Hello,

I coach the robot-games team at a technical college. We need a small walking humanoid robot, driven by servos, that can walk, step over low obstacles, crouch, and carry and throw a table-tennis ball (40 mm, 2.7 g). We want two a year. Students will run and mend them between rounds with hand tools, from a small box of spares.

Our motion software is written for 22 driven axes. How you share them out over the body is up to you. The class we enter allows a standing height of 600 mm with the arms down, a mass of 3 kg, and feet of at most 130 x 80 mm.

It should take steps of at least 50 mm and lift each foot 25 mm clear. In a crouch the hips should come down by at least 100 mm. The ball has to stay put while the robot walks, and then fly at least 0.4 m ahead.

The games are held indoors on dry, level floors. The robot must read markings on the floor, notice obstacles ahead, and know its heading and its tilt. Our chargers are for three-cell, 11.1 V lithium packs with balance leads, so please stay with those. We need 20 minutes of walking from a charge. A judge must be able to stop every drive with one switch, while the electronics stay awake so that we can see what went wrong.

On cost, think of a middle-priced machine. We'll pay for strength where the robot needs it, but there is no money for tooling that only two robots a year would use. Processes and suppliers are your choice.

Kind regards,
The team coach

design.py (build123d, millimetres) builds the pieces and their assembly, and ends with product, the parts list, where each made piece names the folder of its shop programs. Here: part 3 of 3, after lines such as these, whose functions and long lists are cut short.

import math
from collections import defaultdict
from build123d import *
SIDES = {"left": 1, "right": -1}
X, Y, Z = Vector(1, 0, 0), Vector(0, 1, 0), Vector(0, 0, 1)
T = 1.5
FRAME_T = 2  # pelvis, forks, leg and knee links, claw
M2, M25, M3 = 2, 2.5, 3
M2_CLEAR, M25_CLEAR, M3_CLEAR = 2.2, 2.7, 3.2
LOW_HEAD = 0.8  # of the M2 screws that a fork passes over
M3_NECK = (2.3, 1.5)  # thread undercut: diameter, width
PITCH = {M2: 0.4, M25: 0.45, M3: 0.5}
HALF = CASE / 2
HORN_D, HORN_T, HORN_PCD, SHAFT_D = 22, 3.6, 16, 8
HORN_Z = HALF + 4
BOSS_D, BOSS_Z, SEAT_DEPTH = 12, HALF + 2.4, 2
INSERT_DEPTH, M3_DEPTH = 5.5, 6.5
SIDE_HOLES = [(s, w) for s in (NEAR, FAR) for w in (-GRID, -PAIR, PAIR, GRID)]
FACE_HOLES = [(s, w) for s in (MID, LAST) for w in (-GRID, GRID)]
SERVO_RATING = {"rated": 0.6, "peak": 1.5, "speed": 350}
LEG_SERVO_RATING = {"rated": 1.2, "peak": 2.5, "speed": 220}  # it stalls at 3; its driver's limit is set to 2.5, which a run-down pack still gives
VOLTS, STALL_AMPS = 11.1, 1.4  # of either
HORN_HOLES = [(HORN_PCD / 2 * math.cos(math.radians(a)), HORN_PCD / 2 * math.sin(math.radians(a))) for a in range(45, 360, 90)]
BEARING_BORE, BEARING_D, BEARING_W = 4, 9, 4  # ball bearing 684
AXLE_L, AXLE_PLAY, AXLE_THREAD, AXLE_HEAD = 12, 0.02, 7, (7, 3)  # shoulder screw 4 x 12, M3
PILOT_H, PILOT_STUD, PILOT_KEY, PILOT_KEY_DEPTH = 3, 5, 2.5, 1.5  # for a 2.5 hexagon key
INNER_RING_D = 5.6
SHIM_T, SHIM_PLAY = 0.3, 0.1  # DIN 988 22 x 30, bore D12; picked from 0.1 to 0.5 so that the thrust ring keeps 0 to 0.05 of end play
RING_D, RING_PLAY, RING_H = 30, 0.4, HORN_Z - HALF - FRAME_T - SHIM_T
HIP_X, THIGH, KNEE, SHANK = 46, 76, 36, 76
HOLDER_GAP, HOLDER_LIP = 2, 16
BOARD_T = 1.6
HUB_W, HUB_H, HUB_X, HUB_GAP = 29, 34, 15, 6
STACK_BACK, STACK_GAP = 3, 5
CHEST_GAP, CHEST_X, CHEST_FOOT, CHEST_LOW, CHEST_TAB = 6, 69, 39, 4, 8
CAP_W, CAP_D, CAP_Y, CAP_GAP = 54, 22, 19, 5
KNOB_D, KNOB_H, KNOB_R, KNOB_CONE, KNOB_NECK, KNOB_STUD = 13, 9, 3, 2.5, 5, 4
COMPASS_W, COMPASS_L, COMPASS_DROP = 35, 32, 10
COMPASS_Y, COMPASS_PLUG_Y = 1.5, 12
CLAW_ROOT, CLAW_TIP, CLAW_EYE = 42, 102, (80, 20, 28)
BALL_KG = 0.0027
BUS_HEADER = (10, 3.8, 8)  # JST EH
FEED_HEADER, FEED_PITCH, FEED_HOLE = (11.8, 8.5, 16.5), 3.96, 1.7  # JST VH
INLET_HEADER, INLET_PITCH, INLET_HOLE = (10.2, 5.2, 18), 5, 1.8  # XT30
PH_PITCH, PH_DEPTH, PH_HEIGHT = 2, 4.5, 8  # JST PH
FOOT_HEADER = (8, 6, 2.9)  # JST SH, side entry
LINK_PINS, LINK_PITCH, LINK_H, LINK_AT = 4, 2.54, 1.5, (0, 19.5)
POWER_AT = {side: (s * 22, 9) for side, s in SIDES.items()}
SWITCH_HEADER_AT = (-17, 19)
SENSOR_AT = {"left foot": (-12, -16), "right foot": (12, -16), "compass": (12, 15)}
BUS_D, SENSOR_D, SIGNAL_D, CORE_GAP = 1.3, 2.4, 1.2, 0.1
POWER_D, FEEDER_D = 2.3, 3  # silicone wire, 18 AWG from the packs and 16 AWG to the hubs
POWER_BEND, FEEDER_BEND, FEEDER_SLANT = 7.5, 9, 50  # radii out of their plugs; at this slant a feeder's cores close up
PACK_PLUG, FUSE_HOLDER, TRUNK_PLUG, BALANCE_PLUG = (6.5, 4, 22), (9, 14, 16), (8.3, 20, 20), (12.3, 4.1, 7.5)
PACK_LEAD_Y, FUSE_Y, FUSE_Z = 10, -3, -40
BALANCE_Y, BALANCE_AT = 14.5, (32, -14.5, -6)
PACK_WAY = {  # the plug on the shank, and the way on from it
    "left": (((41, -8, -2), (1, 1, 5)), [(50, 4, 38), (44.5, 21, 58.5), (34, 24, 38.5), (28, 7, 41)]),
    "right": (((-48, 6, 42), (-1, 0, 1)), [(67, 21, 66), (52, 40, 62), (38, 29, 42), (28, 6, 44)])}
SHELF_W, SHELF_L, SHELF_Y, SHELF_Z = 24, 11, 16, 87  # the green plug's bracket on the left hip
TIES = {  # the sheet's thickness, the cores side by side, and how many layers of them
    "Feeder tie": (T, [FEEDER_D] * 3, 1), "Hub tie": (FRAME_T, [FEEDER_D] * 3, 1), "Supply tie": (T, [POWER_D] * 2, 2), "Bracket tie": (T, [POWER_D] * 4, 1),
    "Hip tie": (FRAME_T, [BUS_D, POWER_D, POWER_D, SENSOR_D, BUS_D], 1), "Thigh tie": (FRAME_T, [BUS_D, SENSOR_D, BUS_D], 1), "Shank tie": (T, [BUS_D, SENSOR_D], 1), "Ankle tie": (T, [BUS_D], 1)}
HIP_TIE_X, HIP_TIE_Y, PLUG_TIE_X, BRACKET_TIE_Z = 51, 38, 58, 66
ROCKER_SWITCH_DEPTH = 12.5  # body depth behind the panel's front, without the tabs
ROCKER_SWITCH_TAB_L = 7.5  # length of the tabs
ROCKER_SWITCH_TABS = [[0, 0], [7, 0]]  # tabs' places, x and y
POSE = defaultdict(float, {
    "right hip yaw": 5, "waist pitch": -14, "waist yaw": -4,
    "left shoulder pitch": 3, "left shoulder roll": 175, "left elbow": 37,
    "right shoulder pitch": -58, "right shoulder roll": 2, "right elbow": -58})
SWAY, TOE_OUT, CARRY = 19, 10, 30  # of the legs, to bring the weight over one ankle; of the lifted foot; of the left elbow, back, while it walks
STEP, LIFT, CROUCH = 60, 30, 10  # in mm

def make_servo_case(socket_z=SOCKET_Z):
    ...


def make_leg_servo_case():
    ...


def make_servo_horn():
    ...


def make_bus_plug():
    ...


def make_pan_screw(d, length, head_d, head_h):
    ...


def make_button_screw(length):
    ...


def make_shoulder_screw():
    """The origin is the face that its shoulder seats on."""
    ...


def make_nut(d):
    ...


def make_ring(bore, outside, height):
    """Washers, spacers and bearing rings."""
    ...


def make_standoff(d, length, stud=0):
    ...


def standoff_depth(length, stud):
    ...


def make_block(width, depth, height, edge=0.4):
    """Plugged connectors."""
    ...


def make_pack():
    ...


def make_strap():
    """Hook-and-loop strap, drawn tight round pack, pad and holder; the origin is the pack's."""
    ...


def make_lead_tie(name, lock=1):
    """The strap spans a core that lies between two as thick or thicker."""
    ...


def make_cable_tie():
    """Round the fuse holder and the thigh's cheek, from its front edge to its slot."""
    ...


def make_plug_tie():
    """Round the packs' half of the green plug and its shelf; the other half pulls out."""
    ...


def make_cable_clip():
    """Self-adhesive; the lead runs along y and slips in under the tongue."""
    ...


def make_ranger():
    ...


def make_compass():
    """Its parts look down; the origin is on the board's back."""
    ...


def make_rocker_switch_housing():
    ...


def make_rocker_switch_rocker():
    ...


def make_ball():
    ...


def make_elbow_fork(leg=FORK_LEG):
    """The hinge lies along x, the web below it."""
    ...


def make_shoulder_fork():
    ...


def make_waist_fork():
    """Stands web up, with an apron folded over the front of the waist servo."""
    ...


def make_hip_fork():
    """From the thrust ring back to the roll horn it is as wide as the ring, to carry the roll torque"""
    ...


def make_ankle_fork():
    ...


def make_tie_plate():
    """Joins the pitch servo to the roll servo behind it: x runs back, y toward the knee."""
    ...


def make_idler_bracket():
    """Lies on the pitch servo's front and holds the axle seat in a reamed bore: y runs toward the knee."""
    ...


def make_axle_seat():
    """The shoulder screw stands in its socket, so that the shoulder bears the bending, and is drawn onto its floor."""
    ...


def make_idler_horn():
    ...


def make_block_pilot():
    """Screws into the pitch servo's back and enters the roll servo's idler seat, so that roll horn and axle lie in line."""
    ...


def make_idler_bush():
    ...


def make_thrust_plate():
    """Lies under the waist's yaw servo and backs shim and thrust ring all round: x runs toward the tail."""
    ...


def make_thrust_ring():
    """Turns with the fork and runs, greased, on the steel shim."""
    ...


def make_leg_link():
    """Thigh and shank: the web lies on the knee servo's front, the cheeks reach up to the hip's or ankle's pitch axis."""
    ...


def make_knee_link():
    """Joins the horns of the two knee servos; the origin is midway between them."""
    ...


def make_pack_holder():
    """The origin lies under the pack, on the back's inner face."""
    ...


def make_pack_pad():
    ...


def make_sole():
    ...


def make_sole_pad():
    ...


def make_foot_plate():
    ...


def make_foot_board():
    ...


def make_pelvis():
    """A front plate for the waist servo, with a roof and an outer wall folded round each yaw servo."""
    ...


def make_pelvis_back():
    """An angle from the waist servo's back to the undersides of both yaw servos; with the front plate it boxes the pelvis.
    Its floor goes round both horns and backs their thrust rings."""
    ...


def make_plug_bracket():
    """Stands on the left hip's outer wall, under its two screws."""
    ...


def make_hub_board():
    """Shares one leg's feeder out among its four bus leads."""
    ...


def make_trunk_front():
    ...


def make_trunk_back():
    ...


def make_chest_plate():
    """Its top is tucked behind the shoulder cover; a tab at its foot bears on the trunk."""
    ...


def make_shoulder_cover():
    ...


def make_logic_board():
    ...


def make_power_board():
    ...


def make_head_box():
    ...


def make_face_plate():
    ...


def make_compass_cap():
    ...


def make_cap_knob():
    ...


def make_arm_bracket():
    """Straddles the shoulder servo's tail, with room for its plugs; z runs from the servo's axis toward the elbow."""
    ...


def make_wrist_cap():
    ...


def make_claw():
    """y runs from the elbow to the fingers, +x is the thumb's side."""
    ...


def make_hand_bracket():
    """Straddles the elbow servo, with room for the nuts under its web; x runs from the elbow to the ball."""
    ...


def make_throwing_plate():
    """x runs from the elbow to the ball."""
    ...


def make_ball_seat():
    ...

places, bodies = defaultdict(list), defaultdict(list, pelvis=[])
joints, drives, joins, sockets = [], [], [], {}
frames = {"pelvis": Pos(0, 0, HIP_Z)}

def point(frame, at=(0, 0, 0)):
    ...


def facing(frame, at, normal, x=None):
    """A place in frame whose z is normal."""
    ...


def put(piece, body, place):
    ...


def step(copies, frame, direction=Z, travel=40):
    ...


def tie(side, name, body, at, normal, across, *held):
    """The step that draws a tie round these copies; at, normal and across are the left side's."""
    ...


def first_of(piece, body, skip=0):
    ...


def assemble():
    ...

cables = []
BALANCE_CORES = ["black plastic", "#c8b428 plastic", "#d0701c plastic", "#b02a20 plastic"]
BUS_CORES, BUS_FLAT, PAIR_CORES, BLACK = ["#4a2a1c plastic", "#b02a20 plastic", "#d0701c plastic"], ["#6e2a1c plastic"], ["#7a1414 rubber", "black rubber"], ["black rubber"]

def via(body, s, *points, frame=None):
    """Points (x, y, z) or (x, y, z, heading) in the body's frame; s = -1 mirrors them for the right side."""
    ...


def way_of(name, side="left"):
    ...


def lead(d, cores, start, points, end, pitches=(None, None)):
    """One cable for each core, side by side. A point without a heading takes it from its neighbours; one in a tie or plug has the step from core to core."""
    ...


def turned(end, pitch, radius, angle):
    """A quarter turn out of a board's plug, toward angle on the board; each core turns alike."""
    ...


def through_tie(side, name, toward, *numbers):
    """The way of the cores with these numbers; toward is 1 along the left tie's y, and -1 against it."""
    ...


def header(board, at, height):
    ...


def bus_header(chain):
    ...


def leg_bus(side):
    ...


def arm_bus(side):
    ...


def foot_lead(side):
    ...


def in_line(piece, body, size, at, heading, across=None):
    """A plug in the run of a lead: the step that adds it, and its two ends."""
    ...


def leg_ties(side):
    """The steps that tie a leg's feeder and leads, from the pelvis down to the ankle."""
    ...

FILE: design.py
def line_fuse(side):
    """The holder, tied to the thigh's outer cheek: the steps that add it, and its two ends."""
    s, body = SIDES[side], f"{side} thigh"
    place = frames[body] * Pos(s * (HORN_Z + FRAME_T + FUSE_HOLDER[0] / 2), FUSE_Y, FUSE_Z - FUSE_HOLDER[2] / 2)
    holder = put("Fuse holder", body, place)
    tied = tie(side, "Cable tie", body, (HORN_Z + FRAME_T, FUSE_Y, FUSE_Z), X, Y, holder, first_of("Leg link", body))
    return [step(holder, frames[body], s * X, 15), tied], (body, place * Rot(180, 0, 90)), (body, place * Pos(0, 0, FUSE_HOLDER[2]) * Rot(0, 0, 90))


def harness():
    """Lays all leads, and gives the steps that add what hangs in them and tie them."""
    outside = HIP_X + HALF + FRAME_T + T
    green, to_packs, to_board = in_line("Trunk plug", "pelvis", TRUNK_PLUG, (outside, SHELF_Y, SHELF_Z + TRUNK_PLUG[0] / 2), -X)
    steps = [green, tie("left", "Plug tie", "pelvis", (PLUG_TIE_X, SHELF_Y, SHELF_Z), Z, Y, "Trunk plug-1", "Plug bracket-1"),
             tie("left", "Bracket tie", "pelvis", (outside, SHELF_Y, BRACKET_TIE_Z), X, Y, "Plug bracket-1"), *leg_ties("left"), *leg_ties("right")]
    for k, (side, (plug_at, to_fuse)) in enumerate(PACK_WAY.items()):
        s, pair = SIDES[side], (2 * k, 2 * k + 1)
        plug, fuse = in_line("Pack plug", f"{side} shank", PACK_PLUG, *plug_at), line_fuse(side)
        way_in, inlet = Pos(0, -s * TRUNK_PLUG[1] / 4, 0), header("power board", POWER_AT[side], INLET_HEADER[2])
        crossing = through_tie("right", "Hip tie", 1, 1, 2) + through_tie("left", "Hip tie", -1, 1, 2) + way_of("pack pair, corner") if side == "right" else []  # along the pelvis's floor
        lead(POWER_D, PAIR_CORES, sockets[f"{side} pack"][0], [], plug[1])
        lead(POWER_D, PAIR_CORES, plug[2], via(f"{side} shank", s, *to_fuse), fuse[1])
        lead(POWER_D, BLACK * 2, fuse[2], way_of("pack pair, hip", side) + crossing + through_tie("left", "Bracket tie", 1, *pair) + way_of("pack pair, plug", side),
             (to_packs[0], to_packs[1] * way_in.inverse() * Rot(0, 0, 90)))
        lead(POWER_D, PAIR_CORES[::s], inlet, turned(inlet, INLET_PITCH, POWER_BEND, {"left": -60, "right": -30}[side]) + way_of("supply, trunk", side)
             + through_tie("left", "Supply tie", -1, *pair) + way_of("supply, waist", side), (to_board[0], to_board[1] * way_in * Rot(0, 0, 90)), (INLET_PITCH, None))
        balance = in_line("Balance plug", f"{side} shank", BALANCE_PLUG, (s * BALANCE_AT[0], *BALANCE_AT[1:]), -s * X, Y)
        lead(SIGNAL_D, BALANCE_CORES, sockets[f"{side} pack"][1], [], balance[1])
        steps += [plug[0], balance[0], *fuse[0]]
        leg_bus(side)
        arm_bus(side)
        foot_lead(side)
    lead(BUS_D, BUS_FLAT, bus_header("waist"), way_of("waist yaw lead"), sockets["waist yaw"][0])
    lead(BUS_D, BUS_FLAT, sockets["waist yaw"][1], way_of("waist pitch lead"), sockets["waist pitch"][0])
    for k, (x, y) in enumerate(ROCKER_SWITCH_TABS):
        pin, tab = (SWITCH_HEADER_AT[0] + (k - 0.5) * PH_PITCH, SWITCH_HEADER_AT[1]), facing(frames["switch"], (x, y, -ROCKER_SWITCH_DEPTH - ROCKER_SWITCH_TAB_L), -Z)
        lead(SIGNAL_D, BLACK, header("power board", pin, PH_HEIGHT), way_of(f"switch lead {k + 1}"), ("trunk", tab))
    lead(SIGNAL_D, BLACK, header("logic board", SENSOR_AT["compass"], PH_HEIGHT), via("trunk", 1, (-6, 29, 87), (0, 18, 97, (0, -2, 1)), (0, 10, 112, (0, 0, 1))),
         ("trunk", facing(frames["compass"], (0, COMPASS_PLUG_Y, -BOARD_T - PH_HEIGHT), -Z)))
    return steps


def thread(d, start, end, male=False):
    return {"male": male, "d": d, "pitch": PITCH[d], "from": list(start), "to": list(end)}


def standoff(d, length, stud, grams, finish="brass"):
    kind = f"male-female hexagon standoff M{d} x {length} + {stud}" if stud else f"hexagon standoff M{d} x {length}, female-female"
    threads = [thread(d, (0, 0, length), (0, 0, length - standoff_depth(length, stud)))] + ([thread(d, (0, 0, 0), (0, 0, -stud), True)] if stud else [])
    return {"bought": f"{kind}, {2 * d:g} across flats, brass", "material": "brass", "finish": finish, "grams": grams, "threads": threads}


def made(folder, material="aluminium 5052-H32", finish="#222327 anodised aluminium", **more):
    return {"folder": folder, "material": material, "finish": finish, **more}


def stride(over=0, **feet):
    """The legs' axes, with both soles level. over: 1 brings the weight over the left foot, -1 over the right. feet: (ahead, lift) of each that is not under its hip."""
    axes = {}
    for side, s in SIDES.items():
        ahead, lift = feet.get(side, (0, 0))
        yaw, lean, reach = TOE_OUT * lift / LIFT, math.radians(-s * over * SWAY), THIGH + KNEE + SHANK - CROUCH - lift
        ankle = Vector(reach * math.sin(lean), -ahead, -reach * math.cos(lean)).rotate(Axis.Z, -POSE[f"{side} hip yaw"] - yaw)
        roll, swing = math.degrees(math.atan2(ankle.X, -ankle.Z)), math.degrees(math.asin(ankle.Y / ankle.length))
        knee = math.degrees(math.acos((ankle.length - KNEE) / (THIGH + SHANK)))
        angles = {"hip yaw": yaw, "hip roll": roll, "hip pitch": swing - knee, "upper knee": knee, "lower knee": knee, "ankle pitch": -swing - knee, "ankle roll": roll}
        axes |= {f"{side} {axis}": round(angle, 1) for axis, angle in angles.items()}
    return axes


def connector(name, colour, grams):
    return {"bought": name, "material": "PA6", "finish": f"{colour} plastic", "grams": grams}


if __name__ == "__main__":
    order = assemble()
    copies = lambda piece, shape: [place * shape for place in places[piece]]
    m2_screw = lambda length: make_pan_screw(M2, length, 4, 1.6)
    m25_screw = lambda length: make_pan_screw(M25, length, 5, 2.1)
    ph_header = lambda pins: make_block(PH_PITCH * (pins + 1), PH_DEPTH, PH_HEIGHT)
    assembly = Compound(children=[
        *copies("Pelvis", make_pelvis()),  # Pelvis
        *copies("Pelvis back", make_pelvis_back()),  # Pelvis back
        *copies("Plug bracket", make_plug_bracket()),  # Plug bracket
        *copies("Servo case", make_servo_case()),  # Servo case
        *copies("Servo horn", make_servo_horn()),  # Servo horn
        *copies("Leg servo case", make_leg_servo_case()),  # Leg servo case
        *copies("Leg servo horn", make_servo_horn()),  # Leg servo horn
        *copies("Bus plug", make_bus_plug()),  # Bus plug
        *copies("Waist fork", make_waist_fork()),  # Waist fork
        *copies("Shoulder fork", make_shoulder_fork()),  # Shoulder fork
        *copies("Elbow fork", make_elbow_fork()),  # Elbow fork
        *copies("Hip fork", make_hip_fork()),  # Hip fork
        *copies("Ankle fork", make_ankle_fork()),  # Ankle fork
        *copies("Tie plate", make_tie_plate()),  # Tie plate
        *copies("Idler bracket", make_idler_bracket()),  # Idler bracket
        *copies("Axle seat", make_axle_seat()),  # Axle seat
        *copies("Idler horn", make_idler_horn()),  # Idler horn
        *copies("Block pilot", make_block_pilot()),  # Block pilot
        *copies("Idler bush", make_idler_bush()),  # Idler bush
        *copies("Thrust plate", make_thrust_plate()),  # Thrust plate
        *copies("Thrust ring", make_thrust_ring()),  # Thrust ring

        *copies("Shim ring", make_ring(HORN_D + SHIM_PLAY, RING_D, SHIM_T)),  # Shim ring
        *copies("Bearing inner ring", make_ring(BEARING_BORE, INNER_RING_D, BEARING_W)),  # Bearing inner ring
        *copies("Bearing outer ring", make_ring(INNER_RING_D + 0.1, BEARING_D, BEARING_W)),  # Bearing outer ring
        *copies("Leg link", make_leg_link()),  # Leg link
        *copies("Knee link", make_knee_link()),  # Knee link
        *copies("Pack holder", make_pack_holder()),  # Pack holder
        *copies("Pack pad", make_pack_pad()),  # Pack pad
        *copies("Pack", make_pack()),  # Pack
        *copies("Strap", make_strap()),  # Strap
        *copies("Sole", make_sole()),  # Sole
        *copies("Sole pad", make_sole_pad()),  # Sole pad
        *copies("Foot plate", make_foot_plate()),  # Foot plate
        *copies("Foot board", make_foot_board()),  # Foot board
        *copies("Infrared ranger", make_ranger()),  # Infrared ranger
        *copies("Trunk front", make_trunk_front()),  # Trunk front
        *copies("Trunk back", make_trunk_back()),  # Trunk back
        *copies("Chest plate", make_chest_plate()),  # Chest plate
        *copies("Shoulder cover", make_shoulder_cover()),  # Shoulder cover
        *copies("Power board", make_power_board()),  # Power board
        *copies("Logic board", make_logic_board()),  # Logic board
        *copies("Hub board", make_hub_board()),  # Hub board
        *copies("Switch housing", make_rocker_switch_housing()),  # Switch housing
        *copies("Switch rocker", make_rocker_switch_rocker()),  # Switch rocker
        *copies("Head box", make_head_box()),  # Head box
        *copies("Face plate", make_face_plate()),  # Face plate
        *copies("Compass", make_compass()),  # Compass
        *copies("Compass cap", make_compass_cap()),  # Compass cap
        *copies("Cap knob", make_cap_knob()),  # Cap knob
        *copies("Arm bracket", make_arm_bracket()),  # Arm bracket
        *copies("Wrist cap", make_wrist_cap()),  # Wrist cap
        *copies("Claw", make_claw()),  # Claw
        *copies("Hand bracket", make_hand_bracket()),  # Hand bracket
        *copies("Throwing plate", make_throwing_plate()),  # Throwing plate
        *copies("Ball seat", make_ball_seat()),  # Ball seat
        *copies("Ball", make_ball()),  # Ball
        *copies("Pack plug", make_block(*PACK_PLUG)),  # Pack plug
        *copies("Balance plug", make_block(*BALANCE_PLUG)),  # Balance plug
        *copies("Fuse holder", make_block(*FUSE_HOLDER, 1.5)),  # Fuse holder
        *copies("Trunk plug", make_block(*TRUNK_PLUG, 1)),  # Trunk plug
        *copies("Bus header", make_block(*BUS_HEADER)),  # Bus header
        *copies("Feed header", make_block(*FEED_HEADER)),  # Feed header
        *copies("Inlet header", make_block(*INLET_HEADER)),  # Inlet header
        *copies("Cable tie", make_cable_tie()),  # Cable tie
        *copies("Plug tie", make_plug_tie()),  # Plug tie
        *copies("Feeder tie", make_lead_tie("Feeder tie", -1)),  # Feeder tie
        *copies("Hub tie", make_lead_tie("Hub tie")),  # Hub tie
        *copies("Supply tie", make_lead_tie("Supply tie", -1)),  # Supply tie
        *copies("Bracket tie", make_lead_tie("Bracket tie")),  # Bracket tie
        *copies("Hip tie", make_lead_tie("Hip tie")),  # Hip tie
        *copies("Thigh tie", make_lead_tie("Thigh tie")),  # Thigh tie
        *copies("Shank tie", make_lead_tie("Shank tie")),  # Shank tie
        *copies("Ankle tie", make_lead_tie("Ankle tie", -1)),  # Ankle tie
        *copies("Cable clip", make_cable_clip()),  # Cable clip
        *copies("Switch header", ph_header(2)),  # Switch header
        *copies("Compass header", ph_header(4)),  # Compass header
        *copies("Sensor header", ph_header(6)),  # Sensor header
        *copies("Foot header", make_block(*FOOT_HEADER)),  # Foot header
        *copies("Link header", make_block(LINK_PINS * LINK_PITCH, LINK_PITCH, LINK_H)),  # Link header
        *copies("Link socket", make_block(LINK_PINS * LINK_PITCH, LINK_PITCH, STACK_GAP - LINK_H)),  # Link socket
        *copies("Screw M2x5", m2_screw(5)),  # Screw M2x5
        *copies("Screw M2x6", m2_screw(6)),  # Screw M2x6
        *copies("Screw M2x8", m2_screw(8)),  # Screw M2x8
        *copies("Bright screw M2x6", m2_screw(6)),  # Bright screw M2x6
        *copies("Low screw M2x6", make_pan_screw(M2, 6, 4, LOW_HEAD)),  # Low screw M2x6
        *copies("Screw M2_5x4", m25_screw(4)),  # Screw M2_5x4
        *copies("Screw M2_5x6", m25_screw(6)),  # Screw M2_5x6
        *copies("Screw M2_5x16", m25_screw(16)),  # Screw M2_5x16
        *copies("Screw M3x8", make_button_screw(8)),  # Screw M3x8
        *copies("Screw M3x12", make_button_screw(12)),  # Screw M3x12
        *copies("Tapping screw", make_pan_screw(2.2, 6.5, 4.2, 1.8)),  # Tapping screw
        *copies("Nut M2", make_nut(M2)),  # Nut M2
        *copies("Nut M2_5", make_nut(M25)),  # Nut M2_5
        *copies("Shoulder screw", make_shoulder_screw()),  # Shoulder screw
        *copies("Spacer", make_ring(M2_CLEAR, 4, HOLDER_GAP)),  # Spacer
        *copies("Board standoff", make_standoff(M25, STACK_BACK)),  # Board standoff
        *copies("Stack standoff", make_standoff(M25, STACK_GAP)),  # Stack standoff
        *copies("Chest standoff", make_standoff(M2, CHEST_GAP, 6)),  # Chest standoff
        *copies("Hub standoff", make_standoff(M2, HUB_GAP, 6)),  # Hub standoff
        *copies("Cap standoff", make_standoff(M25, CAP_GAP, 6)),  # Cap standoff
        *copies("Compass standoff", make_standoff(M25, COMPASS_DROP)),  # Compass standoff
    ])

    SERVO = "serial bus servo 44 x 31 x 31, 11.1 V, 1.4 A stall, 1.5 N m, 250:1 metal gears, output in two ball bearings, 300 deg potentiometer, brass inserts"
    LEG_SERVO = "serial bus servo 44 x 31 x 31, 11.1 V, coreless motor, 1.4 A stall, 3 N m, 400:1 steel gears, output in two ball bearings, 300 deg potentiometer, brass inserts"
    SWITCH = "rectangular rocker switch 21 x 15, cut-out 19.2 x 13, 1-pole, 10 A"
    case_threads = [
        *(thread(M2, (x, y, s * HALF), (x, y, s * (HALF - INSERT_DEPTH))) for x, y in FACE_HOLES for s in (-1, 1)),
        *(thread(M2, (x, s * HALF, z), (x, s * (HALF - INSERT_DEPTH), z)) for x, z in SIDE_HOLES for s in (-1, 1)),
        *(thread(M3, (0, s * HALF, 0), (0, s * (HALF - M3_DEPTH), 0)) for s in (-1, 1)),
        thread(M3, (0, 0, SEAT_DEPTH - BOSS_Z), (0, 0, SEAT_DEPTH + M3_DEPTH - BOSS_Z))]
    horn = {"material": "aluminium 6061-T6", "finish": "#38393d anodised aluminium", "grams": 4, "threads": [thread(M2, (*p, HORN_Z), (*p, HORN_Z - HORN_T)) for p in HORN_HOLES]}
    black_screw = lambda size: {"bought": f"ISO7045 {size}", "finish": "blackened steel"}
    STAINLESS = {"material": "stainless steel 316"}
    BRIGHT, LAMINATE = "#b4b4b8 anodised aluminium", "#d69a78 plastic"
    product = {
        "name": "BEYOND 22-axis humanoid",
        "yearly": 2,
        "pieces": {
            "Pelvis": made("pelvis"), "Pelvis back": made("pelvis_back"), "Plug bracket": made("plug_bracket"), "Thrust plate": made("thrust_plate"),
            "Waist fork": made("waist_fork"), "Shoulder fork": made("shoulder_fork"), "Elbow fork": made("elbow_fork"),
            "Hip fork": made("hip_fork"), "Ankle fork": made("ankle_fork"),
            "Tie plate": made("tie_plate"), "Idler bracket": made("idler_bracket"), "Leg link": made("leg_link"), "Knee link": made("knee_link"),
            "Pack holder": made("pack_holder"), "Trunk front": made("trunk_front"), "Trunk back": made("trunk_back"), "Shoulder cover": made("shoulder_cover"),
            "Arm bracket": made("arm_bracket"), "Wrist cap": made("wrist_cap"), "Hand bracket": made("hand_bracket"),
            "Foot plate": made("foot_plate", finish=BRIGHT), "Chest plate": made("chest_plate", finish=BRIGHT), "Face plate": made("face_plate", finish=BRIGHT),
            "Compass cap": made("compass_cap", finish=BRIGHT), "Claw": made("claw", "aluminium 6061-T6", "#a3a592 anodised aluminium"),
            "Idler horn": made("idler_horn", "aluminium 6061-T6"), "Axle seat": made("axle_seat", "steel C45", "blackened steel"),
            "Block pilot": made("block_pilot", "aluminium 6061-T6", "aluminium", threads=[thread(M3, (0, 0, -M3_NECK[1]), (0, 0, -PILOT_STUD), True)]),
            "Idler bush": made("idler_bush", "acetal (POM)", "black plastic"), "Thrust ring": made("thrust_ring", "acetal (POM)", "black plastic"),
            "Cap knob": made("cap_knob", "aluminium 6061-T6", "#34443a anodised aluminium", threads=[thread(M25, (0, 0, 0), (0, 0, -KNOB_STUD), True)]),
            "Sole": made("sole", "ABS", "black plastic"), "Sole pad": made("sole_pad", "rubber", "black rubber"), "Pack pad": made("pack_pad", "foam", "black foam"),
            "Head box": made("head_box", "ABS", "#232428 plastic"),
            "Throwing plate": made("throwing_plate", "phenolic laminate", LAMINATE), "Ball seat": made("ball_seat", "phenolic laminate", LAMINATE),
            "Power board": made("power_board", "FR4", "green plastic"), "Logic board": made("logic_board", "FR4", "green plastic"), "Foot board": made("foot_board", "FR4", "#b8aa30 plastic"),
            "Hub board": made("hub_board", "FR4", "black plastic"),
            "Servo case": {"bought": SERVO, "finish": "#202125 plastic", "grams": 51, "threads": case_threads},
            "Leg servo case": {"bought": LEG_SERVO, "finish": "#202125 plastic", "grams": 53, "threads": case_threads},
            "Servo horn": {"bought": SERVO, **horn}, "Leg servo horn": {"bought": LEG_SERVO, **horn},
            "Bus plug": connector("keyed 3-pin bus plug, 2.5 mm pitch, 3 A, side exit", "black", 0.2),
            "Shim ring": {"bought": "shim ring 22 x 30 x 0.3, steel, DIN 988", "material": "spring steel", "finish": "steel", "grams": 0.8},
            "Bearing inner ring": {"bought": "BEARING 684"}, "Bearing outer ring": {"bought": "BEARING 684"},
            "Pack": {"bought": "lithium polymer pack 3S 11.1 V 800 mAh 20C, its protection board and thermistor inside the wrap, 17 x 40 x 48", "finish": "#3f8fd8 plastic", "grams": 70},
            "Strap": {"bought": "hook-and-loop strap 25 mm", "material": "fabric", "finish": "#2e2f2c fabric", "grams": 2},
            "Infrared ranger": {"bought": "three-beam infrared distance sensor 5 V 35 mA, analogue", "finish": "black plastic", "grams": 5},
            "Compass": {"bought": "magnetic compass module 35 x 32, I2C, 5 V 25 mA", "finish": "green paint", "grams": 6},
            "Switch housing": {"bought": SWITCH, "material": "pa66", "finish": "black plastic", "grams": 3},
            "Switch rocker": {"bought": SWITCH, "material": "pa66", "finish": "red plastic", "grams": 1},
            "Ball": {"bought": "table-tennis ball 40 mm", "finish": "#f08c00 plastic", "grams": 1000 * BALL_KG, "prop": True},
            "Pack plug": connector("keyed 2-pin battery plug and socket, 2 mm gold contacts, mated, 20 A", "#c01820", 1), "Fuse holder": connector("in-line holder with low-profile mini blade fuse 15 A", "black", 3),
            "Trunk plug": connector("keyed 8-pin MPX plug and socket, mated, two 12 A pins to each core", "#2f8a3c", 5), "Balance plug": connector("JST XH 4-pin balance plug", "white", 0.3),
            **{name: connector(f"cable tie 2.5 x 100, nylon, 80 N, cut short ({name.lower()})", "black", 0.2) for name in ("Cable tie", "Plug tie", *TIES)},
            "Cable clip": connector("self-adhesive cable clip 8 x 8", "black", 0.2), "Inlet header": connector("XT30 upright board plug with its socket, keyed, 15 A, 30 A peak", "yellow", 1.8),
            "Bus header": connector("JST EH 3-pin header with its plug, 3 A", "white", 0.4), "Feed header": connector("JST VH 3-pin header with its latching plug, 10 A with 16 AWG", "white", 1.5),
            "Switch header": connector("JST PH 2-pin header with its plug", "white", 0.3), "Compass header": connector("JST PH 4-pin header with its plug", "white", 0.4),
            "Sensor header": connector("JST PH 6-pin header with its plug", "white", 0.5), "Foot header": connector("JST SH 6-pin side header with its plug", "white", 0.2),
            "Link header": connector("low-profile stacking header 1 x 4, 2.54 mm pitch", "black", 0.3), "Link socket": connector("low-profile stacking socket 1 x 4, 2.54 mm pitch", "black", 0.3),
            # Every metal thread gets a drop of removable locker; the M2.5 screws are non-magnetic, for the compass
            "Screw M2x5": black_screw("M2x5"), "Screw M2x6": black_screw("M2x6"), "Screw M2x8": black_screw("M2x8"),
            "Screw M2_5x4": black_screw("M2.5x4") | STAINLESS, "Screw M2_5x6": black_screw("M2.5x6") | STAINLESS, "Screw M2_5x16": black_screw("M2.5x16") | STAINLESS,
            "Bright screw M2x6": {"bought": "ISO7045 M2x6", "finish": "stainless steel"},
            "Low screw M2x6": {"bought": "low-head screw M2 x 6, head 4 x 0.8, cross recess", "material": "steel", "finish": "blackened steel", "grams": 0.17, "threads": [thread(M2, (0, 0, 0), (0, 0, -6), True)]},
            "Screw M3x8": {"bought": "ISO7380 M3x8", "finish": "blackened steel"}, "Screw M3x12": {"bought": "ISO7380 M3x12", "finish": "blackened steel"},
            "Shoulder screw": {"bought": "shoulder screw 4 x 12, M3, class 12.9, bright", "material": "alloy steel 42CrMo4", "finish": "steel", "grams": 2.3, "threads": [thread(M3, (0, 0, -M3_NECK[1]), (0, 0, -AXLE_THREAD), True)]},
            "Tapping screw": {"bought": "TAPPING 2.2x6.5", "finish": "stainless steel"},
            "Nut M2": {"bought": "ISO4032 M2", "finish": "blackened steel"}, "Nut M2_5": {"bought": "ISO4032 M2.5", "finish": "stainless steel"} | STAINLESS,
            "Spacer": {"bought": "round spacer M2 x 2, bore 2.2, outside 4, nylon", "material": "pa6", "finish": "black plastic", "grams": 0.03},
            "Board standoff": standoff(M25, STACK_BACK, 0, 0.45), "Stack standoff": standoff(M25, STACK_GAP, 0, 0.7), "Chest standoff": standoff(M2, CHEST_GAP, 6, 0.7),
            "Cap standoff": standoff(M25, CAP_GAP, 6, 0.9, "black paint"), "Compass standoff": standoff(M25, COMPASS_DROP, 0, 1.4), "Hub standoff": standoff(M2, HUB_GAP, 6, 0.7),
        },
        "bodies": dict(bodies),  # the hanging plugs go with the nearest link
        "joins": joins,
        "joints": joints,
        "drives": drives,
        "tools": [{"on": "Ball seat-1", "at": point(places["Ball"][0]), "payload_kg": BALL_KG}, {"on": "Claw-1", "at": point(places["Claw"][0], (0, CLAW_EYE[0], 0)), "payload_kg": BALL_KG}],
        "balances": True,
        # Rails
        #   VIN     11.1 V, 16 A from each 3S pack: through its red plug, a 15 A line fuse, its own pins of the green plug and its own 18 AWG silicone pair, to an XT30 inlet on the power board
        #   VBAT    11.1 V, 31 A: an ideal diode behind each inlet joins the two, so that neither pack can charge the other and a free red plug is dead
        #   VSERVO  11.1 V, 31 A (22 servos stalled at 1.4 A; about 3 A in walking): VBAT through two MOSFETs; the stop switch opens their gates and so cuts all 22 drives. The logic runs until the green plug is pulled
        #   +5V     5 V, 0.14 A: the power board's regulator, to the logic board through the stacking header; 3.3 V for the inertial sensor is made there
        # Each servo holds its motor, H-bridge and potentiometer. No three-core 22 AWG bus lead (GND, VSERVO, DATA) feeds more than two: 2.8 A at stall, on 3 A plugs, behind a 3 A fuse of its own
        #   from the power board: left shoulder pitch | right shoulder pitch | left shoulder roll, elbow | right shoulder roll, elbow | waist yaw, pitch
        #   from each leg's hub board: hip yaw | hip roll, pitch | upper knee, lower knee | ankle roll, pitch
        #   each hub board: a three-core 16 AWG silicone feeder, 9.8 A at stall, on a latching 10 A plug at each end, behind a 10 A fuse on the power board
        # No wire is soldered into a board. Feeders and pack pairs are tied on both sides of the waist; the legs' leads at pelvis, thigh and shank, and the ankle's once more before its plug
        # Inputs
        #   stop switch: two single leads to the power board's switch header
        #   compass: four-core ribbon to the logic board's I2C header
        #   gyro and accelerometer: on the logic board, on the same I2C bus; they give the trunk's tilt and rate, and level the compass
        #   infrared ranger, left foot: six-core lead to analogue inputs 1 to 3; its small plug goes through the foot plate's slot, as the right foot's does
        #   foot boards, right foot: six-core lead from the toe board to analogue inputs 4 to 7; a second lead under the foot plate reaches the heel board
        "cables": cables,
        "order": order,  # each lead goes in with its plugs
        "show": [
            {"move": {**stride(), "left elbow": CARRY}, "seconds": 0.6},
            {"move": stride(-1), "seconds": 0.7},
            {"move": {**stride(-1, left=(STEP / 2, LIFT)), "right shoulder pitch": -10, "right shoulder roll": 25}, "seconds": 0.5},
            {"move": stride(-1, left=(STEP, 0)), "seconds": 0.5},
            {"move": {**stride(1, right=(-STEP, 0)), "right shoulder pitch": 40, "right shoulder roll": 10}, "seconds": 1.1},
            {"move": stride(1, right=(-STEP / 2, LIFT)), "seconds": 0.5},
            {"move": stride(1), "seconds": 0.5},
            {"move": {**stride(), "waist yaw": 30, "left shoulder pitch": -15, "left shoulder roll": -15, "right shoulder pitch": -20, "right shoulder roll": 60}, "seconds": 0.9},
            {"move": {"waist yaw": -25, "waist pitch": 28, "left elbow": -70, "left shoulder pitch": 50, "left shoulder roll": -30, "right shoulder pitch": 60, "right elbow": 30}, "seconds": 0.5},
            {"move": {drive["joint"]: 0 for drive in drives}, "seconds": 1}],
        "spec": {"grams": 2100, "volts": VOLTS, "loads": [{"joint": f"left {axis}", "newton_metres": LEG_SERVO_RATING["peak"]} for axis in ("hip roll", "hip pitch", "upper knee", "ankle pitch")] + [{"joint": "left hip yaw", "newton_metres": SERVO_RATING["peak"]}]},
    }
